We build laser trimming cells for pressed sheet parts and install each one at a different customer's plant. We need the cutting machine itself: a robot arm with a laser cutting head, hung from a gantry over a work table.

1. Volume is 60 a year. Aim for a works cost of €75,000 each, without laser, chiller, cabinet and guarding, which we add.
2. Reach is 1,800 mm from the swivel axis to the wrist centre, with 20 kg at the tool flange, head included. The wrist must bear load moments of 44 N m in roll, 44 N m in bend and 22 N m about the flange axis.
3. The table carries two fixtures of up to 300 kg, one at each end. The arm changes ends within 2 s.
4. A taught path repeats within 0.1 mm at the nozzle.
5. The table is at least 2,200 x 3,200 mm and at most 500 mm high, with 300 mm of free floor between it and the gantry on each side.
6. Gantry and table fit within 5,300 x 4,000 x 3,100 mm high. The machine weighs at most 5,000 kg, with no single lift over 2,000 kg. Floors are rough concrete.
7. The tool turns at least one full turn either way.
8. Our 750 W fibre ends in a QBH plug and must never bend below 200 mm radius.
9. Nitrogen at 20 bar and cooling water at 4 bar arrive in 6 mm hoses. Our cabinet, on 380 V three-phase, feeds the arm through two cables with size 16 B plugs.
10. The nozzle follows sheet that lies up to 8 mm above or below the taught path.
11. Operators change the nozzle and the protective glass without tools.
12. The arm holds its pose when power fails, and is protected to IP54.

# The design

**What hangs from the shoulder**

The worst static case is the arm stretched level. I estimate 102 kg of links outboard of the shoulder, centred 0.7 m out, and 20 kg at 1.9 m: 102 x 9.81 x 0.7 + 20 x 9.81 x 1.9 = 1,070 N m. With the supply sleeve's pull I allow 1,150 N m at the shoulder and 1,500 N m on the gantry. The links are 150 mm out to the shoulder, 790 mm of upper arm, then 250 mm up and 835 mm along the forearm: 150 + 790 + √(250² + 835²) = 1,812 mm.

**A closed box in three lifts**

A one-piece portal in 15 mm plate weighs about 2.8 t, too much for a 2 t crane. I split it at the leg tops into a beam of about 1.4 t and two legs of about 0.7 t. Six M20 screws and two dowels make each joint.

The arm twists the beam. A closed box 500 mm deep and 450 mm high has a torsion constant of about 1.45 x 10⁹ mm⁴. With 750 N m going to each side over 1.7 m, it turns 0.011 mrad, or 0.02 mm at a nozzle 2.1 m below. The same plates with one open seam would be about 700 times softer. So the beam stays closed, apart from windows for cables and hatches over the leg screws.

**Fixed arm or travelling carriage**

A carriage would cover the whole table, but adds rails, a drive and a moving cable chain. From mid-beam, with the head upright 50 mm over the table, the nozzle reaches √(1,662² − 1,128²) + 150 + 254 = 1,625 mm from the swivel axis. That serves a fixture at either end, so the cost aim settles it: the arm is bolted to a 37 mm pad by four M16 screws. With the arm stretched out under one corner, the screw there takes 1,500 / 0.421 = 3.6 kN from the moment.

**Three heavy axes**

Swivel, shoulder and elbow (J1 to J3) use bought cycloidal reducers, whose own main bearings carry the links. I count a fifth of the torque as lost.

- J1: 12 N m x 121.6 x 0.8 = 1,170 N m; the reducer limits it to 980. It is hollow, for the cables.
- J2: 12 x 135 x 0.8 = 1,300 N m, limited to 1,225 by the reducer, against 1,150 needed. This is the tightest of the three.
- J3: 5 x 135 x 0.8 = 540 N m, against about 370.

J2's margin decides the forearm's metal. Its two castings weigh about 9 kg in A356. In iron they would add 15 kg at 1.25 m, or 180 N m, and overload J2. The base, turret and upper arm lie close in, so they are ductile iron for stiffness.

**Wrist drives beside the passage**

Only 100 mm lies between the bend axis and the flange, so a 140 mm motor cannot sit there. Both wrist motors lie in the forearm, beside a passage for leads. Spur pairs, shafts and bought hypoid sets carry the drive along one side of the wrist. J4 has the same motor on the elbow.

With 1.3 N m motors and ratios of 80, 86.7 and 54.7, and a third to just over half lost in the gears, J4 to J6 give 70, 67 and 33 N m, against 44, 44 and 22. With the static moment doubled to 500 N m for acceleration, J4's crossed roller bearing sees about 2 x 500 / 0.114 = 9 kN from bending, against 50.9 kN static.

**Getting the fibre round the wrist**

A fibre led through the hollow wrist would have to turn within about 100 mm, half its allowed radius. It therefore runs outside, with gas and water, in a 25 mm sleeve of ball-jointed links that lock at 212.5 mm radius. A spring balancer in the beam pulls the sleeve back with 25 N and has 2.5 m of travel. A ring on the elbow guides it, and a post on the head takes its pull off the plug.

**A head that follows the sheet**

Moving the whole arm to hold the gap would be slow, so the head has its own 20 mm slide, steered by a capacitive sensor. A 100 W motor on a 2 mm screw gives 100 mm/s and is rated at 600 N, against about 30 N of head weight.

A 50 mm collimator and a 125 mm lens focus the beam. The cover glass is 5 mm thick on a 25 mm opening: at 20 bar it sees 1.19 x 2 x 12.5² / 5² = 15 MPa, where fused silica breaks at about 50. Windows usually get a factor of 4, so its maker must prove its 25 bar rating, or it must grow to 6 mm. It sits in a drawer held by one thumb screw.

**Processes for 60 sets**

Sixty sets a year cannot repay die-casting tools, so the arm's shells are sand cast and machined at their joints. Portal plates are laser cut, the thick pad flame cut, and all but the two hatches are welded; joint faces are machined after welding, when distortion is over. Most head parts are milled or turned from 6061. Hypoid and mitre gears come as lapped pairs.

**Cables, assembly and service**

Power and signal cables climb the left leg, leave the soffit and plug into the base. Leads pass through J1, a conduit along the upper arm, and J4.

The legs stand first, then the beam, then the arm. The wrist drive is built on the bench and drops into the open side of the forearm. Gear rooms have grease ports. J1's stop fingers bend in a crash and are replaced; J2 and J3 meet polyurethane buffers.

**Check against the brief**

- Cost: not costed; the parts list must be priced before release. The fixed arm, sand castings, cut plate and bought gear sets serve it.
- Reach: met, 1,812 mm. Payload: to be tested; by the estimated link masses J2 runs at about 94% of its rating, so the links must be weighed first. Wrist moments: met by the drives alone, 70, 67 and 33 N m; at full wind the sleeve's drag can take J6 above its rating, so there they are missed. The balancer's pull and the sleeve's run must be reworked until J6 stays within 33 N m, load included, and then tested.
- Fixtures: weight met, as 3 kN in the middle of one joist gives about 60 MPa, and S235 yields at 235. At the end that the swivel cannot face, the work must lie within 1.3 m of its axis.
- Change of ends: to be tested. With 200 kg m² at 980 N m, 170° takes about 1.6 s.
- Repeatability: missed as drawn wherever J6's load reverses. The mitre gears' 0.08 mm of play at 39 mm radius moves the nozzle, 196 mm off the axis, by 0.4 mm. They must be preloaded, the other gears' play added up, and the path tested.
- Table: met, 2,500 x 3,550 x 450 mm, with 360 mm of floor to the foot plates.
- Envelope: met, 4,780 x 3,550 x 2,810 mm. Mass: met, under 4,500 kg. Heaviest lift: met, about 1.4 t.
- Rough floors: met. Each foot has four threads for jack screws and eight anchor holes; the table stands on shims.
- Full tool turn: met in angle. J6 turns 450° either way, but the sleeve limits J4 and J6 together to 450°, which would leave 250° if J4 stood at 200° the same way. The controller therefore holds J4 within 450 − 360 = 90° either way, which costs some wrist poses.
- Fibre radius: to be tested. Links that stop at 200 mm would leave 187.5 mm to a fibre at the sleeve's inner wall, so they stop at 200 + 12.5 = 212.5 mm. QBH plug: met.
- Water: met, with 6 mm fittings for 10 bar. Gas: to be tested; the ceramic nozzle holder is rated for 25 bar, like the gas fitting, as one for 20 bar would have no margin. Cabinet plugs: met, by two 16 B sockets.
- Sheet following: met, 10 mm either way.
- Tool-free changes: met, by a knurled nozzle and the thumb screw.
- Holding pose: every motor has a spring-applied brake; to be tested at full stretch. Their torque is still to be specified; J2's needs 1,150 / 135 = 8.5 N m. IP54: to be tested, once the connector plate has a gasket, the cable tube through J1 a seal round its leads, and the slide's coupling ports plugs.

Two weak spots limit the reach. The table's end edges, 1.78 m out, and its corners, 2.17 m out, lie beyond the nozzle. J1's 20° dead sector faces one table end, which the arm serves by leaning backward, with 0.3 m less reach. The buyer must confirm that all cuts lie within reach, or the arm needs a travelling carriage. I accept that J6's motor also turns with J5, so both cannot run at full speed together. One I do not accept: in the worst wound pose I estimate 52 N m at J6, above its 33 N m rating but below its 66 N m peak, and nearly the slide carriage's full static moment; for now that pose is for slow passing, not cutting. Turning the plug under the wrist needs the wrist 493 mm or more above the table.

The rework of the balancer's pull and the sleeve's run, the mitre gears' preload and the missing seals and plugs for IP54 are not yet in the model that follows. They hold up release.

design.py (build123d, millimetres) builds the pieces and their assembly, and ends with product, the parts list, where each made piece names the folder of its shop programs. Its other words: bodies: what moves as one, the first standing still; joins: how the copies of a body hold; joints: a tree, each at 0 in the pose drawn; stops: copies that meet at the end of a range; couples: gears, screws, belts and cables; cables: drawn only; order: each copy with the way it comes from, and how far; show: about six seconds of the product at work; stands: false if it is held, hung or bolted down; mounted: what a wall, door or bench holds; yearly: how many are made in a year; spec: the ratings, loads, sizes and flows of such a product; drives: what moves each axis; tools: tool points with their payload. Part 1 of 6:

FILE: design.py
"""LF-1800 laser cutting robot: a six-axis arm that hangs from a welded portal, over a low table."""

import functools
import math
from bisect import bisect
from itertools import accumulate
from typing import NamedTuple

from build123d import *


ADD, CUT = Mode.ADD, Mode.SUBTRACT
X, Y, Z = Vector(1, 0, 0), Vector(0, 1, 0), Vector(0, 0, 1)
HERE = Location()
PITCH = {3: 0.5, 4: 0.7, 5: 0.8, 6: 1, 8: 1.25, 10: 1.5, 12: 1.75, 16: 2, 20: 2.5}
CLEARANCE = {3: 3.4, 4: 4.5, 5: 5.5, 6: 6.6, 8: 9, 10: 11, 12: 13.5, 16: 17.5, 20: 22}
HEAD = {3: 5.5, 4: 7, 5: 8.5, 6: 10, 8: 13, 10: 16, 12: 18, 16: 24, 20: 30}
LEAD_IN, SPIGOT_PLAY, WIDE_PLAY, DRAFT = 0.5, 0.04, 0.08, 1.5
SLOT_PLAY, SLOT_TRAVEL = 0.02, 1  # a pin that only clocks a piece lies in a slot so much wider and longer than itself
BORE_FIT, RING_FIT, CUP_FIT, SEAL_FIT = 0.005, 0.008, 0.045, 0.2  # interference of pressed bearings on their shafts and in their seats, of drawn cups in aluminium, and of shaft seals
NIP, SHIM = 0.2, 0.5  # the gap under a flange that clamps a bearing's ring, and the mean thickness of a shim that is chosen on assembly
CAST_ROOM = 2  # the least gap to a face that stays as cast
RAMP = (1.2, 2.1)  # width and depth of the 30 degree lead-in for an O-ring


def facing(point, way):
    """A place whose z axis points along `way`."""
    return Location(Plane(point, Y if abs(way.X) > 0.5 else X, way))


def spots(frame, way, points):
    return [frame * facing(point, way) for point in points]


def ring(frame, pcd, count, start=0, step=None):
    """Places on a bolt circle round the frame's z axis."""
    return [frame * Rot(0, 0, start + k * (step or 360 / count)) * Pos(pcd / 2, 0) for k in range(count)]


def corners(a, b):
    return [(i * a, j * b) for i in (-1, 1) for j in (-1, 1)]


class Bolts(NamedTuple):
    """Socket screws. Their places lie in the joint face, z toward the heads; grip: what lies under a head, besides a lock washer of the thickness `washer`."""
    m: int
    length: int
    grip: float
    places: list
    washer: float = 0

    @property
    def depth(self):
        return self.length - self.grip + max(1, round(1.6 * PITCH[self.m], 1))

    def first(self, count):
        return self._replace(places=self.places[:count])

    def last(self, count):
        return self._replace(places=self.places[-count:])


class Dowels(NamedTuple):
    """Pressed pins. Their places lie in the joint face, z toward the piece that they locate; sunk: how deep they are pressed in."""
    d: int
    length: int
    sunk: float
    places: list

    @property
    def slot(self):
        """The last pin lies in a slot, along x of this place: it points at the first pin or, if there is only one, at the spigot that centres the piece."""
        first, last = self.places[0], self.places[-1]
        return last if first is last else Location(Plane(last.position, last.position - first.position, Plane(last).z_dir))


class Stop(NamedTuple):
    """A hard stop: a lug on the upper arm runs at `radius`, and meets the buffers of a block on the next link at `half` degrees from the block's middle."""
    radius: int
    lug: int
    tip: int
    thick: int
    half: float
    at: Location


class Lens(NamedTuple):
    """A plano-convex lens of fused silica, with a flat land round its clear aperture."""
    d: float
    focal: int
    clear: int
    edge: int
    index: float = 1.45

    @property
    def radius(self):
        return (self.index - 1) * self.focal

    @property
    def thick(self):
        return self.edge + self.radius - math.sqrt(self.radius ** 2 - self.clear ** 2 / 4)

    @property
    def working(self):
        """From the flat face to the focus."""
        return self.focal - self.thick / self.index


class Gear(NamedTuple):
    module: float
    teeth: int
    backlash: float = 0.04

    @property
    def radius(self):
        return self.module * self.teeth / 2

    @property
    def tip(self):
        return self.module * (self.teeth + 2)


class Servo(NamedTuple):
    """An AC servo motor: its face lies on z = 0, its shaft points to +z."""
    width: int
    length: int
    flange: int
    spigot: int
    pcd: int
    m: int
    shaft: int
    reach: int
    key: int
    kg: float
    pilot: int = 3


class Reducer(NamedTuple):
    """A two-stage cycloidal reducer: its flange seats on z = 0, its output points to +z."""
    flange: int
    thick: int
    body: int
    deep: int
    carrier: int
    out: int
    gear: int
    ratio: float


class Flange(NamedTuple):
    """A bent side of a tray: the way it lies from the middle, its height (negative: downward), its span along the edge, and feet bent outward from it."""
    angle: int
    height: float
    span: tuple
    foot: float = 0
    feet: tuple = ()


class Tray(NamedTuple):
    """Bent sheet: a floor of outer size (length, width) on z = 0, with flanges."""
    thick: float
    size: tuple
    flanges: tuple


# ---- Portal and table
PORTAL_W, PORTAL_H, PORTAL_D = 4600, 2800, 500
LEG_W, CLEAR_H, HAUNCH = 600, 2350, 400
FOOT_PLATE = (780, 900, 25)
WALL, RIB, JOINT_PLATE, LID = 15, 10, 22, 3  # plate thicknesses
PAD_L, PAD_T, DUCT_D = 450, 37, 160  # the robot's pad, which like the joint plates is faced after welding, and the cable way through the ribs
ENTRY, ENTRY_FRAME, ENTRY_Z, ENTRY_X, DRESS_D = (112, 65), (150, 95, 17), 250, 500, 25  # cable entries, and the sleeve for fibre, gas and water
HATCH, HATCH_LAP = (480, 360), 25  # hatches over the leg bolts
ANCHORS, ANCHOR_HOLE = [(x, y) for x in (-300, -100, 100, 300) for y in (-370, 370)], 24  # M20 floor anchors
JACKS, JACK_M = corners(200, 370), 20  # threads for the screws that level the feet before grouting
LEG_RIBS, BEAM_RIBS = (500, 1000, 1500), (-1250, -750, -215, 215, 750, 1250)
INNER_D, LEG_X, LEG_TOP = PORTAL_D - 2 * WALL, (PORTAL_W - LEG_W) / 2, CLEAR_H - HAUNCH
LEG_H, OPENING = LEG_TOP - FOOT_PLATE[2], PORTAL_W / 2 - LEG_W
SOFFIT_L = OPENING - HAUNCH - PAD_L / 2
HAUNCH_L, SOFFIT_PITCH = round(HAUNCH * math.sqrt(2) - 0.5), PAD_L + SOFFIT_L
HAUNCHES = [Pos(side * (OPENING - HAUNCH / 2), 0, CLEAR_H - HAUNCH / 2) * Rot(0, side * 45, 0) for side in (-1, 1)]
# The cable way opens at the back of each leg, in the left soffit for the cabinet's cables, in the right soffit for the sleeve's rope and in the right haunch for the sleeve
ENTRIES = [*(facing((side * LEG_X, PORTAL_D / 2, ENTRY_Z), Y) for side in (-1, 1)), *(facing((k * SOFFIT_PITCH - ENTRY_X, 0, CLEAR_H), -Z) for k in (0, 1)), HAUNCHES[1] * facing((0, 0, 0), -Z) * Rot(0, 0, 90)]
TABLE_W, TABLE_D, TABLE_H = 2500, 3550, 450
TABLE_TOP, TABLE_LEG, TABLE_LEG_WALL, TABLE_SOLE, SOLE_VENT = 12, 200, 6, 10, 18  # the vent lets the welded leg breathe
TABLE_RAIL, TABLE_JOIST, JOISTS = (120, 220, 5), (50, 100, 4), (-1050, -350, 350, 1050)  # tube walls and joists

# ---- The arm's chain, and the angles at which it stands
SHOULDER_OUT, SHOULDER_UP, UPPER_ARM_L, ELBOW_UP, FOREARM_L, FLANGE_OUT = 150, 525, 790, 250, 835, 100
SWIVEL, LEAN, ELBOW_ANGLE, BEND = 1.2, 31.5, 109.5, 39
# Ranges of J1 to J3: J1 from straight ahead, J2 backward from upright, J3 from square to the upper arm; the hard stops stand a little beyond them
J1_RANGE, J2_RANGE, J3_RANGE, OVERRUN = (-170, 170), (-160, 100), (-70, 200), 2.5
# Link frames: z away from the mounting face, x forward, y along the shoulder axis
BASE = Location(Plane((0, 0, CLEAR_H), Y, -Z))
TURRET = BASE * Rot(0, 0, -SWIVEL)
SHOULDER = TURRET * Pos(SHOULDER_OUT, 0, SHOULDER_UP) * Rot(0, -LEAN, 0)
ARM = SHOULDER * Location(Plane((0, 0, 0), Z, Y))  # x along the upper arm, z along its two axes
ELBOW = SHOULDER * Pos(0, 0, UPPER_ARM_L) * Rot(0, -ELBOW_ANGLE, 0)
FOREARM = ELBOW * Pos(0, 0, ELBOW_UP)
WRIST = FOREARM * Pos(FOREARM_L, 0, 0) * Rot(0, -BEND, 0)
J4_AXIS, J6_AXIS = FOREARM * facing((0, 0, 0), X), WRIST * facing((0, 0, 0), X)
J5_AXIS, J5_HUB = FOREARM * facing((FOREARM_L, 0, 0), Y), WRIST * facing((0, 0, 0), Y)

# ---- Motors, reducers and gears
LARGE = Servo(130, 265, 14, 110, 145, 8, 22, 42, 6, 14.5, 6)
MEDIUM = Servo(100, 160, 10, 95, 115, 6, 16, 30, 5, 5.6, 6)
SMALL = Servo(60, 140, 7, 50, 70, 4, 11, 25, 4, 1.8)
TINY = Servo(40, 134, 5, 30, 46, 4, 8, 25, 3, 0.7)
SPIGOT_H, KEY_HIGH = 3, {6: 2.5, 5: 2, 4: 1.5, 3: 1.2}
J2_REDUCER, J3_REDUCER = Reducer(226, 22, 190, 38, 160, 29, 40, 135), Reducer(190, 20, 160, 36, 134, 29, 32, 135)
# O-rings of two cords, and their grooves as (width, depth): 20% squeezed and three quarters filled
CORD, GROOVE, FINE_CORD, FINE_GROOVE, CARRIER_RING = 3, (4, 2.4), 2, (2.7, 1.6), 72
J1_RATIO, J4_RATIO, J5_RATIO, J6_RATIO = 36.75, 40, 65, 41
J1_PINION, J1_WHEEL = Gear(2, 26, 0.06), Gear(2, 86, 0.06)
PINION, J4_WHEEL, WRIST_WHEEL = Gear(1, 24), Gear(1, 48), Gear(1, 32)
MITRE, MITRE_FACE = Gear(2, 39), 6
WHEEL_HUB, CROSS_PIN, CROSS_PIN_Z = 22, (3, 20), 14.5
OFFSET_ANGLE = math.degrees(math.atan2(3, 4))  # the small motors stand off their shafts along a 3-4-5 slope

# ---- Base and J1
# Most inside corners of the castings are sharp here, where a foundry would round them
BASE_W, BASE_PLATE, BASE_H, BASE_D, BASE_WALL, BASE_ROOF = 343, 24, 234, (336, 292), 15, 24
BOX_FACE, BOX_W, BOX_H, BOX_WINDOW = 177, 190, 208, (144, 130)
BASE_DOWELS, BASE_DOWEL_D, BASE_DOWEL_SEAT, KNOCK_OUT = [(-105, -149), (-105, 149)], 12, 16, 6.6  # the seats' floors keep the dowels from dropping
BASE_SLOT = Pos(*BASE_DOWELS[1]) * Rot(0, 0, 90)  # the second dowel's seat is a slot that points at the first
J1_CASE, J1_CARRIER, J1_SPIGOT, J1_SEAT, J1_SLEEVE = 243, 190, 204, 4, 76
GUIDE_D = 50  # cable guide tube
PANEL_Z = 105
PANEL = BASE * facing((BOX_FACE, 0, PANEL_Z), X)  # connector plate and what it carries
PANEL_SIZE, BATTERY, BATTERY_FIXING = (176, 170, 6), (34, 64), [(0, -39), (0, 39)]
SOCKET, SOCKET_FLANGE, SOCKET_FIXING = (35, 86), (43, 113, 5), corners(16, 51.5)  # heavy-duty bulkhead housing, size 16 B
SOCKETS, BATTERY_AT = [(-50, 20), (6, 20)], (52, 22)
BATTERY_BOARD, STANDOFF_H = (70, 30), 10
BATTERY_BOARD_AT, BATTERY_BOARD_HOLES = PANEL * Pos(0, -44, -STANDOFF_H) * Rot(180, 0, 0), [(-30, 0), (30, 0)]

# ---- Turret and J2
TURRET_Z0, TURRET_Z1, TURRET_R, MOTOR_BOSS_R = 313, 365, 125, 84
J1_MOTOR_Y = J1_PINION.radius + J1_WHEEL.radius
WHEEL_ROOM, PINION_ROOM, J1_GEAR_Z, TURRET_BORE = (184, 28), (62, 44), 323, 62
J2_BARREL_R, J2_FACE, J2_BACK, J2_MOTOR_Y, J2_NECK = 118, -73, 15, -11, -45
PLINTH = (-5, -100, 44)
J1_INLET, J1_OUTLET = ring(TURRET * Pos(0, 0, TURRET_Z1), 164, 1, 257)[0], TURRET * Rot(0, 0, 168.75) * facing((TURRET_R, 0, 335), X)  # grease ports
# J1's two stop blocks: half the outline, as (across, up) from the middle of the foot
J1_STOP, J1_STOP_R, J1_STOP_T = [(42, 0), (42, 14), (22, 14), (10, 24), (7.5, 52)], 133.5, 20
J1_STOP_NECK, J1_STOP_FILLET = J1_STOP[3], 8  # where the finger bends in a crash
J1_STOPS = [BASE * facing((0, -J1_STOP_R, BASE_H), Z), TURRET * facing((0, J1_STOP_R, TURRET_Z0), -Z)]
J1_STOP_AT = [stop * facing((0, J1_STOP_T / 2, 0), -Y) for stop in J1_STOPS]
J1_MOTOR = TURRET * facing((0, J1_MOTOR_Y, TURRET_Z1), -Z)
J1_PINION_AT = J1_MOTOR * Rot(0, 0, 90)
J1_WHEEL_AT = TURRET * Pos(0, 0, J1_GEAR_Z) * Rot(0, 0, 90 + 180 / J1_WHEEL.teeth)
J2_SEAT = TURRET * facing((SHOULDER_OUT, J2_FACE, SHOULDER_UP), -Y)
J2_MOTOR = TURRET * facing((SHOULDER_OUT, J2_MOTOR_Y, SHOULDER_UP), -Y)
J2_OUTLET = J2_MOTOR * facing((76, 0, 0), -Z)  # grease outlet
HOOD = Tray(4, (90, 195), (Flange(0, 64, (-70, 88)), Flange(180, 92, (-88, 70)), Flange(90, 92, (-36, 36)), Flange(270, -27, (-36, 36))))
HOOD_AT = TURRET * facing((-100, 0, TURRET_Z1 + HOOD.size[1] / 2), X)
GUARD = Tray(6, (60, 280), (Flange(90, 110, (-30, 30)), Flange(270, -30, (-30, 30))))
GUARD_AT = TURRET * facing((-73, 90, TURRET_Z1 + GUARD.size[1] / 2), X)
CONDUIT_D, CONDUIT_HOLE, HOOD_PORT = 40, 50.5, facing((-HOOD.size[0] / 2, -36.5, 48), X)
GLAND_THREAD, GLAND_NUT, GLAND_BEND, GLAND_SOCKET = (50, 1.5, 12), (60, 6), (30, 30), 25  # the conduit's angled fittings: bend as (radius, angle)
GLAND_KNEE = Pos(GLAND_BEND[0], 0, 5) * Rot(0, GLAND_BEND[1], 0) * Pos(-GLAND_BEND[0], 0)

# ---- Upper arm: rows of (along, back, front, outer side, inner side, fullness, widest line)
ARM_PARTING, ARM_WALL, ARM_FULL = -110, 10, (4, 5)
ARM_ROWS = [(x, -w, w, outer, inner, ARM_FULL, ARM_PARTING) for x, w, outer, inner in [
    (30, 100, -164, -100), (110, 86, -178, -100), (190, 68, -187, -100), (270, 63, -188, -100), (420, 62, -188, -100), (570, 62, -188, -99), (640, 63, -182, -92), (705, 71, -166, -80), (765, 82, -146, -73)]]
ARM_ROOM, CORE_HOLES, CORE_HOLE_D = (125, 685), (290, 520), 44
# Hubs: place along the arm, radius, inner face, outer face, pocket diameter, pocket floor
J2_HUB, J3_HUB = (0, 110, -97, -168, 164, -128), (UPPER_ARM_L, 92, -70, -150, 144, -110)
STOP_BOSS, HUB_HOLE, CAP_D, CAP_T = (222, 42, -58), 56, 100, 8  # the boss takes the block with which a user may narrow J2's range
COVER_SEAT, COVER_X, COVER_TABS, STRAPS = -190, (10, 700), (205, 610), (125, 672)
COVER = Tray(1.5, (COVER_X[1] - COVER_X[0], 54), tuple(
    Flange(angle, 42, (-345, 345), 17, tuple(sorted((side * (x - sum(COVER_X) / 2) - 14, side * (x - sum(COVER_X) / 2) + 14) for x in COVER_TABS))) for angle, side in ((90, -1), (270, 1))))
COVER_AT = ARM * Pos(sum(COVER_X) / 2, 0, COVER_SEAT - 42)
STRAP = Tray(2, (28, 59), tuple(Flange(angle, 44, (-14, 14), 17, ((-14, 14),)) for angle in (90, 270)))
STRAP_AT = [ARM * Pos(x, 0, COVER_SEAT - 44) for x in STRAPS]
TAB_Y = 38
BUSH, BUSH_X, BUSH_Z = (53, 24), (95, 682), -205  # rubber bushes that the cover squeezes onto the conduit
# Hard stops of J2 and J3; each block lies in the middle of the arc that its lug never enters
J2_STOP = Stop(138, 34, -58, 40, 180 - (J2_RANGE[1] - J2_RANGE[0]) / 2 - OVERRUN, TURRET * facing((SHOULDER_OUT, J2_NECK + 2, SHOULDER_UP), -Y) * Rot(0, 0, 270 + sum(J2_RANGE) / 2))
J3_STOP = Stop(118, 28, -48, 30, 180 - (J3_RANGE[1] - J3_RANGE[0]) / 2 - OVERRUN, ELBOW * facing((0, -41, 0), -Y) * Rot(0, 0, 90 - sum(J3_RANGE) / 2))
LUGS, LUG_ROOT, BUFFER = [(J2_STOP.radius, J2_STOP), (UPPER_ARM_L - J3_STOP.radius, J3_STOP)], -118, (25, 10, 6, 12)  # buffer: diameter, height, thread, stud
BUFFERS = [stop.at * Rot(0, 0, side * stop.half) * facing((stop.radius, -side * (stop.lug / 2 + BUFFER[1]), stop.thick - 13), side * Y) for stop in (J2_STOP, J3_STOP) for side in (-1, 1)]

# ---- Elbow, J3 and J4
J3_BARREL_R, J3_FACE, J3_BACK, WEB = 98, -46, 15, (-43, 2)
J4_BARREL, J4_REAR, J4_FLOOR, J4_FRONT, J4_ROOM = 178, 80, 109, 190, 138  # the barrel is eight-sided, and measured across its flats
J4_BEARING, J4_BEARING_X, J4_SEAL, J4_CAP_T = (80, 165, 22), 165, (80, 100, 10), 11
J4_FLANGE_X, J4_ENDS, HOLDER_PAD = J4_BEARING_X - 8, (96, 206), (135, 17, 33, 343)  # the pad for the fibre's holder: its middle, half length, half width and top
J4_PORTS = [ELBOW * facing((120, side * J4_BARREL / 2, ELBOW_UP), side * Y) for side in (1, -1)]  # grease inlet and outlet
J4_BEARING_AT = J4_AXIS * Pos(0, 0, J4_BEARING_X)
WEB_OUTLINE = [(20, 60), (83, 72), (83, 215), (186, 215), (186, 70), (70, -55)]
WEB_POCKETS = [[(100, 108), (100, 158), (128, 158), (128, 108)], [(140, 82), (140, 158), (174, 158), (174, 82)]]
J3_SEAT, J3_MOTOR = ELBOW * facing((0, J3_FACE, 0), -Y), ELBOW * facing((0, J3_BACK, 0), -Y)
J3_OUTLET = J3_MOTOR * facing((-60, 0, 0), -Z)  # grease outlet
J4_PINION, J4_SEAT, J4_SLEEVE, J4_CASE, J4_PLATE = (135, 38), 150, (40, 34), 36, 10
J4_SLEEVE_BORE, SHAFT_BEARING, SHAFT_SHOULDER, SEAT_SHOULDER = 66, (15, 32, 9), 19, 25
J4_WHEEL_BORE, J4_NUT, PINION_NUT = 12, (15, 25, 5), (12, 22, 4)  # lock nuts: thread, diameter, width
J4_CENTRES = PINION.radius + J4_WHEEL.radius
J4_MOTOR_AT = (J4_PINION[0] + 0.6 * J4_CENTRES, J4_PINION[1] + 0.8 * J4_CENTRES)
J4_CASE_OUTLINE, J4_CASE_Z = (98, WEB[1] + CAST_ROOM, 190, 100), J4_SEAT - J4_CASE
J4_MOTOR = ELBOW * Pos(*J4_MOTOR_AT, J4_CASE_Z - J4_PLATE)
J4_SHAFT = ELBOW * Pos(*J4_PINION)
J4_ROTOR = J4_MOTOR * Rot(0, 0, 270 - OFFSET_ANGLE + (90 - OFFSET_ANGLE + 180 / J4_WHEEL.teeth) * J4_WHEEL.teeth / PINION.teeth)
# The gear case's two grease ports lie in line with the wheel's cross pin: the punch enters one, and the anvil that backs the hub the other
J4_PLUGS = [ELBOW * facing((x, J4_PINION[1], J4_CASE_Z + 18.5), side) for x, side in zip(J4_CASE_OUTLINE[::2], (-X, X))]
J4_PLUG_WALLS = [abs(x - J4_PINION[0]) - J4_WHEEL.tip / 2 - 3 for x in J4_CASE_OUTLINE[::2]]
EYE_AT = (166, 100, 292)
ELBOW_BOX = Tray(HOOD.thick, (172, 172), tuple(Flange(angle, high, (-77, 77)) for angle, high in ((0, 95), (180, 95), (90, 95), (270, 30))))
ELBOW_BOX_AT = ELBOW * facing((225, WEB[1] + 86, 22), -X)
BOX_ENTRY = (184, WEB[1], 8)
GLANDS = [HOOD_AT * HOOD_PORT * Rot(180, 0, 180), ELBOW * facing(BOX_ENTRY, -Y) * Rot(0, 0, -25)]

# ---- Forearm, J5 and J6
PASSAGE, NECK_D, NECK_X, NECK_ROOM, TUBE_END = 50, 122, (203, 290), (84, 236, 262), 605
TUBE_ROWS = [(x, -w, w, nose, 40, 3.5, 40) for x, w, nose in [(240, 50, -46), (275, 59, -58), (320, 62, -61), (450, 62, -61), (540, 62, -61), (TUBE_END, 61, -60)]]
TUBE_ROOM = [(x, -w, w, nose, 26, (6, 3), 10) for x, w, nose in [(250, 38, -37), (285, 47, -48), (325, 53, -53), (450, 53, -53), (540, 53, -53), (TUBE_END + 40, 53, -53)]]
CASE_X, CASE_HALF, CASE_END_R, CASE_RIM, CASE_WALL = (270, 540), 77, 64, 95, 9
CASE_TAIL = (72, 40)  # the case narrows toward the neck: over what length, and to what half width
CASE_BACK, CASE_SLOPE, CASE_FLOOR = (28, 56), (585, 715), 6
COVER_TOP, COVER_WALL, NOTCH, NOTCH_H = [(260, 124), (620, 120), (905, 106)], 5, 8, 22
COVER_PORTS = spots(HERE, Y, [(500, 123, 0), (800, 112, 0)])  # grease ports over the spur and hypoid gears
BRACKET_SEAT, BLOCK_SEAT, CABLE_HOLE = 41, 75, (302, 30)
SHAFT_Y, SHAFT_Z, WRIST_CENTRES = 93, 18, PINION.radius + WRIST_WHEEL.radius
MOTOR_X, MOTOR_Y, MOTOR_Z = 470, SHAFT_Y - 0.8 * WRIST_CENTRES, SHAFT_Z + 0.6 * WRIST_CENTRES
BRACKET_WALL, BRACKET_END, BRACKET_HALF, BLOCK_X, BLOCK_HALF, BLOCK_TOP = (505, 517), 535, 65, (738, 774), 31, 106
BRACKET_PAD, BLOCK_PAD, J5_BOSS_D = (MOTOR_X + CAST_ROOM, -59, BRACKET_END + 2, 59), (BLOCK_X[0] - 3, -48, FOREARM_L, 48), 116
WHEEL_X, NEEDLE, THRUST = 485, (12, 18, 12), (12, 28, 11)
# Each drive shaft has one bearing; a slit coupling carries its other end, and bends to take up the offset between motor bracket and pinion block
COUPLING_D, COUPLING_L, COUPLING_BORE, COUPLING_HUB, COUPLING_SLIT = 29, 30, 10, 10, (1, 2.4, 3)  # slit: width, pitch, and the width of the bridge that it leaves
BLOCK_WING, THRUST_SUNK, THRUST_PLAY = (46, 13), 2, 0.02
THRUST_X = (BLOCK_X[0] + THRUST_SUNK, BLOCK_X[1] - THRUST_SUNK)
NUT_X = THRUST_X[0] - THRUST[2]
COUPLING_X = NUT_X - PINION_NUT[2] - 3
# The motor bracket's wall and a rib in case and cover part the dry motor room from the greased gear room; sealant closes the seam
BULKHEAD, SEAM = (MOTOR_X + CAST_ROOM, MOTOR_X + 13), 0.1
# A cast boss inside the cover backs each screw's notch, and its roof is milled out over the outer thrust bearings
NOTCH_BOSS, RELIEF_Y = 14, SHAFT_Y + THRUST[1] / 2 + CAST_ROOM
RELIEF = (sum(BLOCK_X) / 2, -BLOCK_HALF - 5, THRUST_X[1] + THRUST[2] + 5, BLOCK_HALF + 5, 6.5)
CASE_BUSH_AT, CASE_BUSH_HOLES = FOREARM * facing((CABLE_HOLE[0], 26, 0), Y), [(d, (x, side * y)) for d, x, y in ((7, -4, 6), (5, 6, 5)) for side in (-1, 1)]
WRIST_MOTORS = [FOREARM * facing((MOTOR_X, MOTOR_Y, side * MOTOR_Z), X) for side in (1, -1)]
WRIST_ROTORS = [motor * Rot(0, 0, -side * OFFSET_ANGLE) for motor, side in zip(WRIST_MOTORS, (1, -1))]
WRIST_SHAFTS = [FOREARM * facing((0, SHAFT_Y, side * SHAFT_Z), X) * Rot(0, 0, 180 - side * OFFSET_ANGLE + 180 / WRIST_WHEEL.teeth) for side in (1, -1)]
WRIST_D, WRIST_BACK, WRIST_FRONT, HUB_D, HUB_FACE, MITRE_ROOM = 108, 22, 82, 102, 47, (84, 31)
J5_FACE_D = HUB_D + 6  # the forearm's back is faced where the J5 spindle's flange runs over it
J5_BEARING, J5_SEAL, J6_BEARING_X, HYPOID_FACE = (60, 90, 13), (68, 80, 5), 68, 86.7
J5_BEARING_Y, J5_CLAMP_Y, J5_END = BLOCK_SEAT + NIP - J5_BEARING[2], BLOCK_SEAT + NIP, 77
J5_RING_SEAT, J5_RING_HUB = 72.8, 81  # the spindle's face for the ring gear, whose hub reaches into the bearing, and that hub's top
CROSS_SHAFT_END, CROSS_KEY, MITRE_END = 90, (5, 10), J6_BEARING_X + 2
KEY_FIT = 0.02  # a P9 keyway is so much narrower than its key
CROSS_KEY_AT = Pos(SHAFT_BEARING[0] / 2 + KEY_HIGH[CROSS_KEY[0]] - CROSS_KEY[0], 0, (J5_END + SHIM + CROSS_SHAFT_END) / 2)
WRIST_PLUG = WRIST * facing((55, -WRIST_D / 2, 0), -Y)  # grease port of the mitre gears
SLEEVE_LEAD, SLEEVE_PLAY = (0.5, 1.5), 0.5  # width and length of the lead-in for its O-ring, and its play in the mitre gear and the tool flange
WRIST_SLEEVE, SLEEVE_X = 52, (25, MITRE_END + SLEEVE_LEAD[1])  # parts the leads from the mitre gears and their grease

# ---- Mastering seats for a bridge gauge: the two of an axis stand in line when it is at zero
GAUGE_SEAT = (4, 6)
GAUGE_SEATS = {
    "Base": [facing((-148, 0, 220), -X)],
    "Turret": [facing((-TURRET_R, 0, 345), -X), facing((SHOULDER_OUT + J2_BARREL_R - 1, -60, SHOULDER_UP), X)],
    "Upper arm": [facing((0, J2_HUB[1], ARM_PARTING), Y), facing((UPPER_ARM_L, -J3_HUB[1], ARM_PARTING), -Y)],
    "Elbow housing": [facing((-J3_BARREL_R, -20, 0), -X), facing((150, -J4_BARREL / 2, ELBOW_UP), -Y)],
    "Forearm": [facing((220, -NECK_D / 2, 0), -Y), facing((FOREARM_L, 68, CASE_END_R), Z)],
    "Wrist body": [facing((0, 39, HUB_D / 2), Z)],
    "J6 cap": [facing((-WRIST_D / 2, 0, 88.5), -X)],
    "Head adapter": [facing((-53, 0, 102), -X)],
}

# ---- Head, in the wrist's frame
SLIDE_X, SLIDE_Z, SLIDE_HALF, CHANNEL, STROKE = (108, 168), (-117, 85), 28, (116, 20, -107, 65), 20
RAIL_Z, CARRIAGE_Z, SCREW_X, SCREW_LEAD, MOUNT_H = (-60, 100), -38, 144, 2, 50
MOUNT_W, COUPLING_PORTS, PORT_D = 50, [facing((-25, 0, z), -X) for z in (20, 39)], 14  # for the key that tightens the coupling
SADDLE_X, SADDLE_Z, SADDLE_HALF = (132, 176), (-66, -10), 18
STOP_PIN_D = 6
STOP_PINS = [(160, z + side * (STROKE + STOP_PIN_D) / 2) for z, side in zip(SADDLE_Z, (-1, 1))]
BEAM_X, HEAD_W, HEAD_Z, BRACKET_Z, TONGUE = 254, 54, (-123, 25), -108, (207, 82)
HEAD_BACK, PREAMP_ROOM = BEAM_X - HEAD_W / 2, (187, 20, -88, 5)
CONE_END, CERAMIC_H, NOZZLE_H, STAND_OFF = -174, 8, 14, 1
CONE_THREAD, NOZZLE_THREAD, CONE_RING, CONE_SPIGOT = (12, 1, 10), (8, 0.75, 2, 7), 31, 4
# The fibre's tip lies in the collimator's focus, and the beam's focus on the sheet, under the cover glass and the nozzle
COLLIMATOR, FOCUS_LENS = Lens(30, 50, 24, 4), Lens(20, 125, 17, 3)
LENS_D, APERTURE, GAS_BORE, GLASS_T, COLLIMATOR_Z = COLLIMATOR.d, 26, 20, 5, 0
FIBRE_TIP = COLLIMATOR_Z + COLLIMATOR.edge + COLLIMATOR.working
FOCUS_Z = round(CONE_END - CERAMIC_H - NOZZLE_H - STAND_OFF + FOCUS_LENS.working + GLASS_T * (1 - 1 / FOCUS_LENS.index), 1)
# The focus ring lifts the QBH receiver, and a set screw locks it: one turn moves the focus 3 mm
RECEIVER_D, RECEIVER_FLAT, CAP_TOP, FOCUS_THREAD, BAYONET = 22, 10.5, 70, (24, 0.5), (92, 60)  # bayonet: the height of its pins, and its turn
RECEIVER_LOCK = facing((0, RECEIVER_FLAT, 60), Y)
PLUG_TOP, PLUG_NIPPLES, HOSE_D, HOSE_PORT = 180, [facing((0, 20, z), Y) for z in (115, 135)], 6, facing((20, 0, 10), X)
# Two screws push the focus lens's cell against two plungers, and so centre the beam in the nozzle
CELL_D, CELL_ROOM, CELL_PLAY, CELL_Z = 26, 27, 0.2, (FOCUS_Z - 1.5, FOCUS_Z + 6.5)
CELL_PORTS, SPACER_Z = [facing(side * CELL_D / 2 + Z * sum(CELL_Z) / 2, side) for side in (X, -Y, -X, Y)], CELL_Z[1] + CELL_PLAY
# The cover glass lies in a drawer, on an O-ring that the gas presses outward against the drawer's bore
DRAWER, DRAWER_Z, DRAWER_END, DRAWER_FRONT, GLASS_RING = (44, 12, 5.5), -86, -20, (4, -104, -78), 24.6  # the slot's width, height and corner; the front's thickness, foot and top
GLASS_Z = DRAWER_Z - DRAWER[1] / 2 + GROOVE[1]
# Cooling water runs round three sides of the lens bore
WATER_Z, WATER_X, WATER_BORE, WATER_DEEP, WATER_THREAD, GAS_PORT = -35, 20, 4.2, 50, 8, facing((0, HEAD_W / 2, -112), Y) * Rot(0, 0, -90)
WATER_PORTS = [facing((side * WATER_X, HEAD_W / 2, WATER_Z), Y) * Rot(0, 0, -90) for side in (-1, 1)]
WATER_PLUGS = [facing((side * HEAD_W / 2, -WATER_X, WATER_Z), side * X) for side in (1, -1)]
# Every port passes the plug of its lead, and a slit bush then grips the lead
CABLE_PORTS, CABLE_PORT_D, HEAD_LEADS, LEAD_PORT, LEAD_HOLE, SENSOR_SOCKET = [(12.5, 8), (-12.5, 8)], 14, (7, 4), 202, 8.5, facing((197, 0, HEAD_Z[1]), Z)
# A cover closes the slide, and a felt on the head's bracket closes the cover's window
SLIDE_COVER_AT, SLIDE_COVER_T, WIPER_T, GROMMET_AT, GROMMET_D, GROMMET_HOLES = WRIST * facing((SLIDE_X[1], 0, 0), X), 2, 6.4, (0, 48), 24, [(5, 0), (-6, 0)]
WINDOW = (-SADDLE_HALF - 1, SADDLE_Z[0] - STROKE / 2 - 1, SADDLE_HALF + 1, SADDLE_Z[1] + STROKE / 2 + 1)
BEAM = WRIST * Pos(BEAM_X, 0, 0)
SLIDE_MOTOR = WRIST * facing((SCREW_X, 0, SLIDE_Z[1] + MOUNT_H), -Z)
RAIL_AT, NUT_AT = WRIST * facing((CHANNEL[0], 0, CARRIAGE_Z), X), WRIST * Pos(SCREW_X, 0, SADDLE_Z[1])
PREAMP, PREAMP_HOLES = (34, 76), [(0, -33), (0, 33)]
PREAMP_AT = WRIST * facing((PREAMP_ROOM[0] + STANDOFF_H, 0, -42), X)

# ---- The sleeve for fibre, gas and water
# Its jacket covers ball-jointed links, which twist freely and stop at a radius of 212.5 mm: the fibre's least, 200 mm, and half the sleeve's width. It winds round the wrist in wide turns, as far as J6 goes either way
WIND, SLEEVE_END = 450, PLUG_TOP + 50
# A post on the head's bracket carries the clamp for its end, so that the plug bears none of its pull; the clamp is DIN 3015-1, size 3, as (length, height, width, hole pitch)
CLAMP, POST_X, POST_SPINE, POST_FOOT, POST_HEEL, POST_WING, POST_FILLET = (50, 36, 30, 33), (TONGUE[0] - BEAM_X, -HEAD_W / 2), 16, 10, (4, 5), 15, 6.5
CLAMP_AT = BEAM * facing((-CLAMP[1] / 2, 0, SLEEVE_END + CLAMP[2] / 2), X)
# A spring balancer in the beam pays the sleeve out and draws it back through the elbow's ring; its rope runs through a rib's duct and an eye in the soffit to a hanger on the sleeve
REEL_D, REEL_W, REEL_DROP, REEL_DRUM, ROPE_SLOPE, ROPE_D, ROPE_EYE = 190, 70, 105, 150, 39, 3, (11, 32, 19)  # the eye's bore, flange and length
REEL_AT, HANGER_AT, HANGER_L, HANGER_EYE = Pos(1550, 0, PORTAL_H - WALL), Pos(900, -65, 2125) * Rot(0, 0, 38), 20, (25, 7)  # the hanger's eye: its height and radius
REEL_MOUTH = Pos(0, 0, -REEL_DROP) * Rot(0, -90 - ROPE_SLOPE, 0) * Pos(REEL_DRUM / 2, 0, 80)
ROPE_START, ROPE_END = (ENTRIES[3] * Pos(0, 0, ROPE_EYE[2] / 2)).position, (HANGER_AT * Pos(0, 0, sum(HANGER_EYE))).position
ROPE_WAY = (ROPE_END - ROPE_START).normalized()
ROPE_STOP = ROPE_END - 100 * ROPE_WAY

# ---- Turned profiles, as (diameter, z)
GUIDE_TUBE = [(44, BASE_H - BASE_ROOF - 6), (96, BASE_H - BASE_ROOF - 6), (96, BASE_H - BASE_ROOF), (GUIDE_D, BASE_H - BASE_ROOF), (GUIDE_D, 368), (44, 368)]
J1_WHEEL_BLANK = [(54, 0), (J1_WHEEL.tip, 0), (J1_WHEEL.tip, 16), (80, 16), (80, 10), (54, 10)]
J1_PINION_BLANK = [(LARGE.shaft, 10), (42, 10), (42, 24), (J1_PINION.tip, 24), (J1_PINION.tip, 42), (LARGE.shaft, 42)]
PINION_BLANK = [(SMALL.shaft, 4), (20, 4), (20, 14), (PINION.tip, 14), (PINION.tip, 25), (SMALL.shaft, 25)]
J4_WHEEL_BLANK = [(J4_WHEEL_BORE, 0), (J4_WHEEL.tip, 0), (J4_WHEEL.tip, 10), (WHEEL_HUB, 10), (WHEEL_HUB, 19), (J4_WHEEL_BORE, 19)]
WRIST_WHEEL_BLANK = [(10, 0), (WRIST_WHEEL.tip, 0), (WRIST_WHEEL.tip, 10), (WHEEL_HUB, 10), (WHEEL_HUB, 19), (10, 19)]
HUB_CAP = [(0, -6), (HUB_HOLE - 0.1, -6), (HUB_HOLE - 0.1, 0), (CAP_D, 0), (CAP_D, CAP_T), (0, CAP_T)]
J4_SPINDLE = [(PASSAGE, J4_ENDS[0]), (J4_BEARING[0], J4_ENDS[0]), (J4_BEARING[0], J4_FLANGE_X), (112, J4_FLANGE_X), (112, J4_BEARING_X), (J4_BEARING[0], J4_BEARING_X), (J4_BEARING[0], J4_ENDS[1]), (PASSAGE, J4_ENDS[1])]
J5_SPINDLE = [(32, 45), (MITRE_ROOM[0] - WIDE_PLAY, 45), (MITRE_ROOM[0] - WIDE_PLAY, HUB_FACE), (HUB_D, HUB_FACE), (HUB_D, 55), (J5_SEAL[0], 55), (J5_SEAL[0], J5_BEARING_Y), (J5_BEARING[0], J5_BEARING_Y),
              (J5_BEARING[0], J5_RING_SEAT), (38, J5_RING_SEAT), (38, J5_END), (32, J5_END), (32, J5_END - SHAFT_BEARING[2]), (SEAT_SHOULDER, J5_END - SHAFT_BEARING[2]), (SEAT_SHOULDER, 56), (32, 56)]
J5_RETAINER = [(80, J5_CLAMP_Y), (106, J5_CLAMP_Y), (106, J5_CLAMP_Y + 4), (80, J5_CLAMP_Y + 4)]
SLEEVE_TUBE = [(PASSAGE, SLEEVE_X[0]), (WRIST_SLEEVE, SLEEVE_X[0]), (WRIST_SLEEVE, MITRE_END), (WRIST_SLEEVE - 2 * SLEEVE_LEAD[0], SLEEVE_X[1]), (PASSAGE, SLEEVE_X[1])]
# Tool flange: 50 mm bore, 62 mm pilot, eight M4 holes and a 4 mm pin hole on a 56 mm circle; a recess at its back takes the sleeve's lead-in
TOOL_FLANGE = [(WRIST_SLEEVE + SLEEVE_PLAY, MITRE_END + NIP), (70, MITRE_END + NIP), (70, 76), (75, 76), (75, 96), (62, 96), (62, FLANGE_OUT), (PASSAGE, FLANGE_OUT),
               (PASSAGE, SLEEVE_X[1] + SLEEVE_PLAY), (WRIST_SLEEVE + SLEEVE_PLAY, SLEEVE_X[1] + SLEEVE_PLAY)]
J6_CAP = [(80, 76), (86 - WIDE_PLAY, 76), (86 - WIDE_PLAY, WRIST_FRONT + NIP), (WRIST_D, WRIST_FRONT + NIP), (WRIST_D, 95), (85, 95), (85, 88), (80, 88)]
ADAPTER = [(62 + SPIGOT_PLAY, 96.5), (106, 96.5), (106, SLIDE_X[0]), (40, SLIDE_X[0]), (40, FLANGE_OUT), (62 + SPIGOT_PLAY, FLANGE_OUT)]
CAP_END, CONE_TOP = COLLIMATOR_Z + COLLIMATOR.edge + FINE_GROOVE[1], HEAD_Z[0] + CONE_SPIGOT
COLLIMATOR_CAP = [(APERTURE - 2, CAP_END), (LENS_D - 0.05, CAP_END), (LENS_D - 0.05, HEAD_Z[1]), (52, HEAD_Z[1]), (52, 31), (34, 31), (34, CAP_TOP), (RECEIVER_D, CAP_TOP), (RECEIVER_D, 40), (APERTURE - 2, 40)]
FOCUS_RING = [(FOCUS_THREAD[0], CAP_TOP), (40, CAP_TOP), (40, CAP_TOP + 8), (FOCUS_THREAD[0], CAP_TOP + 8)]
LENS_SPACER = [(22, SPACER_Z), (LENS_D - 0.1, SPACER_Z), (LENS_D - 0.1, COLLIMATOR_Z), (APERTURE, COLLIMATOR_Z), (APERTURE, SPACER_Z + 3), (22, SPACER_Z + 3)]
LENS_CELL = [(FOCUS_LENS.clear, CELL_Z[0]), (CELL_D, CELL_Z[0]), (CELL_D, CELL_Z[1]), (FOCUS_LENS.d, CELL_Z[1]), (FOCUS_LENS.d, FOCUS_Z), (FOCUS_LENS.clear, FOCUS_Z)]
SENSOR_CONE = [(12, CONE_END), (22, CONE_END), (34, -150), (34, -127), (52, -127), (52, HEAD_Z[0]), (LENS_D - SPIGOT_PLAY, HEAD_Z[0]), (LENS_D - SPIGOT_PLAY, CONE_TOP), (18, CONE_TOP), (18, -136),
               (11, -149), (11, CONE_END + CONE_THREAD[2] + 2), (12, CONE_END + CONE_THREAD[2] + 2)]
# The rims of the nozzle and the focus ring are knurled
NOZZLE = [(1.5, -NOZZLE_H), (5, -NOZZLE_H), (8, -9), (18, -4), (18, 0), (6.2, 0), (6.2, 2), (8, 2), (8, 7), (4.5, 7), (4.5, -8), (1.5, -8.55)]
DRIVE_SHAFT = [(0, WHEEL_X), (10, WHEEL_X), (10, BRACKET_WALL[1]), (12, BRACKET_WALL[1]), (12, COUPLING_X - COUPLING_L - 1), (COUPLING_BORE, COUPLING_X - COUPLING_L - 1),
               (COUPLING_BORE, COUPLING_X - COUPLING_L + COUPLING_HUB), (0, COUPLING_X - COUPLING_L + COUPLING_HUB)]

# ---- Screws, of class 12.9 (8.8 in the portal) and set with thread locker
LOCK_WASHERS = {3: (3.2, 6, 0.4), 5: (5.3, 10, 0.6), 6: (6.4, 11, 0.7)}  # DIN 6797 A, under the screws that clamp only thin sheet
LEG_BOLTS = Bolts(20, 45, JOINT_PLATE, [Pos(side * LEG_X + x, y, LEG_TOP) for side in (-1, 1) for x in (-200, 0, 200) for y in (-140, 140)])
LEG_DOWELS, LEG_DOWEL_D = [(-200, 0), (200, 0)], 16
LEG_SLOT = Pos(*LEG_DOWELS[1])  # the beam's flange takes the second dowel in a slot
HATCH_SCREWS = Bolts(6, 16, LID, [Pos(side * LEG_X + x, y, PORTAL_H) for side in (-1, 1) for x, y in corners(200, HATCH[1] / 2 + HATCH_LAP / 2)], LOCK_WASHERS[6][2])
ENTRY_SCREWS = Bolts(5, 20, ENTRY_FRAME[2] - 5, [entry * Pos(x, y) for entry in ENTRIES for x, y in corners(65, 38)])
BASE_BOLTS = Bolts(16, 50, BASE_PLATE - 2, [BASE * Pos(x, y) for x, y in corners(149, 149)])
PANEL_SCREWS = Bolts(5, 12, PANEL_SIZE[2], [PANEL * Pos(x, y) for x, y in corners(79, 55)])
SOCKET_SCREWS = Bolts(4, 10, SOCKET_FLANGE[2], [PANEL * Pos(*at, PANEL_SIZE[2]) * Pos(x, y) for at, holes in (*((at, SOCKET_FIXING) for at in SOCKETS), (BATTERY_AT, BATTERY_FIXING)) for x, y in holes])

# Earth screws on bare spots of the two feet, the table, the connector plate, the hood and the elbow box
LUG_T, FOOT_EARTH, TABLE_EARTH = 1, (0, 300), (0, 1500)
PANEL_EARTH, HOOD_EARTH, BOX_EARTH = PANEL * facing((-48, -55, 0), -Z) * Rot(0, 0, -90), HOOD_AT * Pos(27, -60, HOOD.thick) * Rot(0, 0, 90), ELBOW_BOX_AT * Pos(-30, 60, ELBOW_BOX.thick)
EARTH_SCREWS = Bolts(6, 8, LUG_T + LOCK_WASHERS[6][2], [*(Pos(side * LEG_X, 0, FOOT_PLATE[2]) * Pos(*FOOT_EARTH) for side in (-1, 1)), facing((*TABLE_EARTH, TABLE_H - TABLE_TOP), -Z), PANEL_EARTH, HOOD_EARTH, BOX_EARTH])
EARTHED = ["frame"] * 4 + ["turret", "elbow"]
GUIDE_SCREWS = Bolts(5, 16, 6, ring(BASE * facing((0, 0, BASE_H - BASE_ROOF), -Z), 80, 4))
J1_CARRIER_BOLTS = Bolts(12, 40, BASE_ROOF - J1_SEAT - 2, ring(BASE * facing((0, 0, BASE_H - J1_SEAT), -Z), 150, 8, 22.5))
J1_CASE_BOLTS = Bolts(8, 80, 66, ring(TURRET * facing((0, 0, TURRET_Z0), -Z), 224, 15, -67.5, 22.5))
J1_WHEEL_SCREWS = Bolts(5, 20, 10, ring(J1_WHEEL_AT, 66, 6))
J1_STOP_SCREWS = Bolts(10, 30, J1_STOP[1][1], [stop * Pos(x, 0) for stop in J1_STOPS for x in (-32, 32)])
J2_STOP_BOLTS, J3_STOP_BOLTS = [Bolts(m, length, stop.thick - m, ring(stop.at, 2 * stop.radius, 3, -14, 14)) for stop, m, length in ((J2_STOP, 12, 50), (J3_STOP, 10, 40))]
BUFFER_STUDS = Bolts(*BUFFER[2:], 0, BUFFERS)
HOOD_SCREWS = Bolts(6, 16, HOOD.thick, spots(TURRET, Z, [(-114, y, TURRET_Z1) for y in (-22, 22)]), LOCK_WASHERS[6][2])
GUARD_SCREWS = Bolts(6, 16, GUARD.thick, spots(TURRET, Z, [(-87, y, TURRET_Z1) for y in (70, 95)]))
J2_CASE_BOLTS = Bolts(8, 30, 13, ring(J2_SEAT, 207, 12, 15))
J3_CASE_BOLTS = Bolts(6, 25, 13, ring(J3_SEAT, 175, 16, 11.25))
J2_OUTPUT, J3_OUTPUT = ARM * facing((0, 0, J2_FACE - J2_REDUCER.out), -Z), ARM * facing((UPPER_ARM_L, 0, J3_FACE - J3_REDUCER.out), -Z)
J2_ARM_BOLTS, J3_ARM_BOLTS = Bolts(10, 45, 26, ring(J2_OUTPUT, 134, 12, 15)), Bolts(8, 50, 35, ring(J3_OUTPUT, 116, 12, 15))
CAP_AT = [ARM * facing((hub[0], 0, hub[5]), -Z) for hub in (J2_HUB, J3_HUB)]
CAP_SCREWS = Bolts(4, 12, CAP_T - 4, [place for cap in CAP_AT for place in ring(cap, 80, 3, 60)])
COVER_SCREWS = Bolts(5, 10, COVER.thick, spots(ARM, -Z, [(x, y, COVER_SEAT) for x in COVER_TABS for y in (-TAB_Y, TAB_Y)]), LOCK_WASHERS[5][2])
STRAP_SCREWS = Bolts(5, 10, STRAP.thick, spots(ARM, -Z, [(x, y, COVER_SEAT) for x in STRAPS for y in (-TAB_Y - 1, TAB_Y + 1)]), LOCK_WASHERS[5][2])
J4_CASE_SCREWS = Bolts(5, 55, J4_CASE + J4_PLATE, spots(ELBOW, -Z, [(x, y, J4_SEAT) for x, y in [(107, 11), (177, 11), (107, 66), (177, 28)]]))
J4_PLATE_DOWELS = Dowels(6, 16, 8, spots(ELBOW, -Z, [(x, y, J4_CASE_Z) for x, y in [(110, 90), (165, 12)]]))
J4_RING_SCREWS = Bolts(5, 30, 14, ring(J4_AXIS * facing((0, 0, J4_BEARING_X), -Z), 97, 10))
J4_BEARING_SCREWS = Bolts(5, 25, 16.6, ring(J4_AXIS * Pos(0, 0, J4_BEARING_X), 148, 10, 33))
J4_CAP_SCREWS = Bolts(4, 16, 6.5, ring(J4_AXIS * Pos(0, 0, J4_FRONT), J4_BARREL, 8, 22.5))
HOLDER_AT, HOLDER_RING, HOLDER_BORE, HOLDER_CORD = ELBOW * Pos(HOLDER_PAD[0], 0, HOLDER_PAD[3]), facing((20, 0, 60), X), 62, 12  # the sleeve runs through this ring at a slant too
HOLDER_SCREWS = Bolts(6, 20, 8, [HOLDER_AT * Pos(0, y) for y in (-25, 25)])
BOX_SCREWS = Bolts(5, 25, 15, spots(ELBOW, -Y, [(x, WEB[1], z) for x, z in [(157, 92), (140, 50), (172, 70)]]))
BOX_NUTS = [place * facing((0, 0, -ELBOW_BOX.thick), -Z) for place in BOX_SCREWS.places]
FOREARM_BOLTS = Bolts(6, 90, 70, ring(J4_AXIS * facing((0, 0, J4_ENDS[1]), -Z), 65, 10))
FOREARM_DOWEL = Dowels(5, 16, 8, ring(J4_AXIS * Pos(0, 0, J4_ENDS[1]), 65, 1, 18))
BRACKET_SCREWS = Bolts(5, 16, 8, spots(FOREARM, Y, [(x, BRACKET_SEAT, z) for x in (492, 526) for z in (-52, 52)]))
BRACKET_DOWELS = Dowels(5, 16, 8, spots(FOREARM, Y, [(526, BRACKET_SEAT, z) for z in (-35, 35)]))
BLOCK_SCREWS = Bolts(6, 25, BLOCK_WING[1], spots(FOREARM, Y, [(sum(BLOCK_X) / 2 + x, BLOCK_SEAT, z) for x, z in corners(9, 37)]))
BLOCK_DOWELS = Dowels(6, 20, 10, spots(FOREARM, Y, [(sum(BLOCK_X) / 2, BLOCK_SEAT, z) for z in (-40, 40)]))
CASE_EDGE = [(x, CASE_HALF - CASE_WALL / 2 - (CASE_HALF - CASE_END_R) * max(0, x - CASE_X[1]) / (FOREARM_L - CASE_X[1])) for x in (365, sum(BULKHEAD) / 2, 565, 650, 735, 820)]
CASE_SCREWS = Bolts(4, 16, 8, [*(FOREARM * facing((x, CASE_RIM, side * z), Y) * Rot(0, 0, -90 * side) for x, z in CASE_EDGE for side in (-1, 1)),
                               *ring(J5_AXIS * Pos(0, 0, CASE_RIM), 2 * CASE_END_R - CASE_WALL, 2, -40, 80)])
J5_HUB_SCREWS = Bolts(4, 12, 3.5, ring(J5_HUB * Pos(0, 0, HUB_FACE), 92, 6, 55, 50))
J5_RETAINER_SCREWS, SUNK_HEAD = Bolts(3, 12, J5_RETAINER[2][1] - BLOCK_SEAT, ring(J5_AXIS * Pos(0, 0, BLOCK_SEAT), 97, 12, 15)), 6.72
J5_RING_SCREWS = Bolts(4, 12, J5_END - J5_RING_SEAT, ring(J5_HUB * Pos(0, 0, J5_RING_SEAT), 48, 8))
J5_RING_DOWELS = Dowels(4, 12, 7, ring(J5_HUB * Pos(0, 0, J5_RING_SEAT), 48, 2, 22.5))
J6_RING_SCREW = Bolts(5, 12, 2, [J5_HUB * Pos(0, 0, CROSS_SHAFT_END)])
MITRE_SCREWS = Bolts(3, 30, 24, ring(J6_AXIS * facing((0, 0, MITRE_END + NIP), -Z), 61, 12))
J6_CAP_SCREWS = Bolts(4, 16, 8, ring(J6_AXIS * Pos(0, 0, WRIST_FRONT), 97, 6, 30))
ADAPTER_SCREWS = Bolts(4, 10, 3.5, ring(J6_AXIS * Pos(0, 0, FLANGE_OUT), 56, 8, 22.5))
FLANGE_PIN = J6_AXIS * Pos(0, 28, FLANGE_OUT) * Rot(0, 0, 90)
SLIDE_SCREWS = Bolts(4, 12, 4, spots(WRIST, X, [(SLIDE_X[0], y, z) for y, z in corners(14, 38)]))
RAIL_SCREWS = Bolts(3, 12, 5.5, spots(WRIST, X, [(CHANNEL[0], 0, CARRIAGE_Z + z) for z in (-40, 40, 80, 0)]))
SADDLE_SCREWS = Bolts(3, 25, 21.5, spots(WRIST, X, [(SADDLE_X[0], y, CARRIAGE_Z + z) for y, z in corners(12.5, 12.5)]))
NUT_SCREWS = Bolts(3, 10, 4, spots(WRIST, Z, [(SCREW_X, y, SADDLE_Z[1]) for y in (-12, 12)]))
HEAD_BRACKET_SCREWS = Bolts(4, 20, PREAMP_ROOM[0] - SADDLE_X[1], spots(WRIST, X, [(SADDLE_X[1], y, z) for y in (-12, 12) for z in (-60, -16)]))
HEAD_SCREWS = Bolts(4, 55, 46, spots(WRIST, X, [(HEAD_BACK, y, z) for y in (-20, 20) for z in (-98, 12)]))
POST_SCREWS = Bolts(6, 20, POST_FOOT, spots(BEAM, Z, [(POST_X[0] + 7, y, TONGUE[1]) for y in (-20, 20)]))
CLAMP_SCREWS = Bolts(6, 50, CLAMP[1], [CLAMP_AT * Pos(side * CLAMP[3] / 2, 0) for side in (-1, 1)])
REEL_SCREWS = Bolts(8, 25, WALL, [REEL_AT * Pos(x, 0) for x in (-30, 30)])
LENS_SCREWS = Bolts(3, 12, 6, ring(BEAM * Pos(0, 0, HEAD_Z[1]), 43, 2))
CONE_SCREWS = Bolts(3, 10, 4, ring(BEAM * facing((0, 0, HEAD_Z[0]), -Z), 43, 4, 45))
DRAWER_SCREW = Bolts(4, 10, DRAWER_FRONT[0], [BEAM * facing((HEAD_W / 2, 0, DRAWER_FRONT[1] + 6), X)])
SLIDE_COVER_SCREWS = Bolts(3, 8, SLIDE_COVER_T, [SLIDE_COVER_AT * Pos(y, z) for y in (-24, 24) for z in (-112, 38, 79)], LOCK_WASHERS[3][2])
STANDOFFS = Bolts(3, 6, 0, [board * Pos(x, y, -STANDOFF_H) for board, holes in ((BATTERY_BOARD_AT, BATTERY_BOARD_HOLES), (PREAMP_AT, PREAMP_HOLES)) for x, y in holes])
JUNCTION, JUNCTIONS = (64, 90, 44), [HOOD_AT * Pos(0, 43.5, HOOD.thick), ELBOW_BOX_AT * Pos(44, 0, ELBOW_BOX.thick)]
JUNCTION_SCREWS = Bolts(4, 40, 36, [place * Pos(0, y) for place in JUNCTIONS for y in (-38, 38)])
BOARD_SCREWS = Bolts(3, 6, 1.6, [place * Pos(0, 0, STANDOFF_H) for place in STANDOFFS.places])


def motor_bolts(servo, length, *motors, under=0):
    return Bolts(servo.m, length, servo.flange + under, [place for motor in motors for place in ring(motor * facing((0, 0, under), -Z), servo.pcd, 4, 45)])


J1_MOTOR_BOLTS, J2_MOTOR_BOLTS, J3_MOTOR_BOLTS = motor_bolts(LARGE, 30, J1_MOTOR), motor_bolts(LARGE, 25, J2_MOTOR), motor_bolts(MEDIUM, 25, J3_MOTOR)
J4_MOTOR_SCREWS, WRIST_MOTOR_SCREWS = motor_bolts(SMALL, 16, J4_MOTOR), motor_bolts(SMALL, 16, *WRIST_MOTORS)
SLIDE_MOTOR_SCREWS = motor_bolts(TINY, 65, SLIDE_MOTOR, under=MOUNT_H)
J2_GEAR_SCREW, J3_GEAR_SCREW = Bolts(6, 50, 38, [J2_MOTOR * Pos(0, 0, LARGE.reach)]), Bolts(5, 60, 50, [J3_MOTOR * Pos(0, 0, MEDIUM.reach)])
# Set screws: their places lie at their tips, on the shafts
J1_SET_SCREW = [J1_PINION_AT * facing((-LARGE.shaft / 2, 0, 17), -X)]
PINION_SET_SCREWS = [rotor * facing((-SMALL.shaft / 2, 0, 9), -X) for rotor in (J4_ROTOR, *WRIST_ROTORS)]
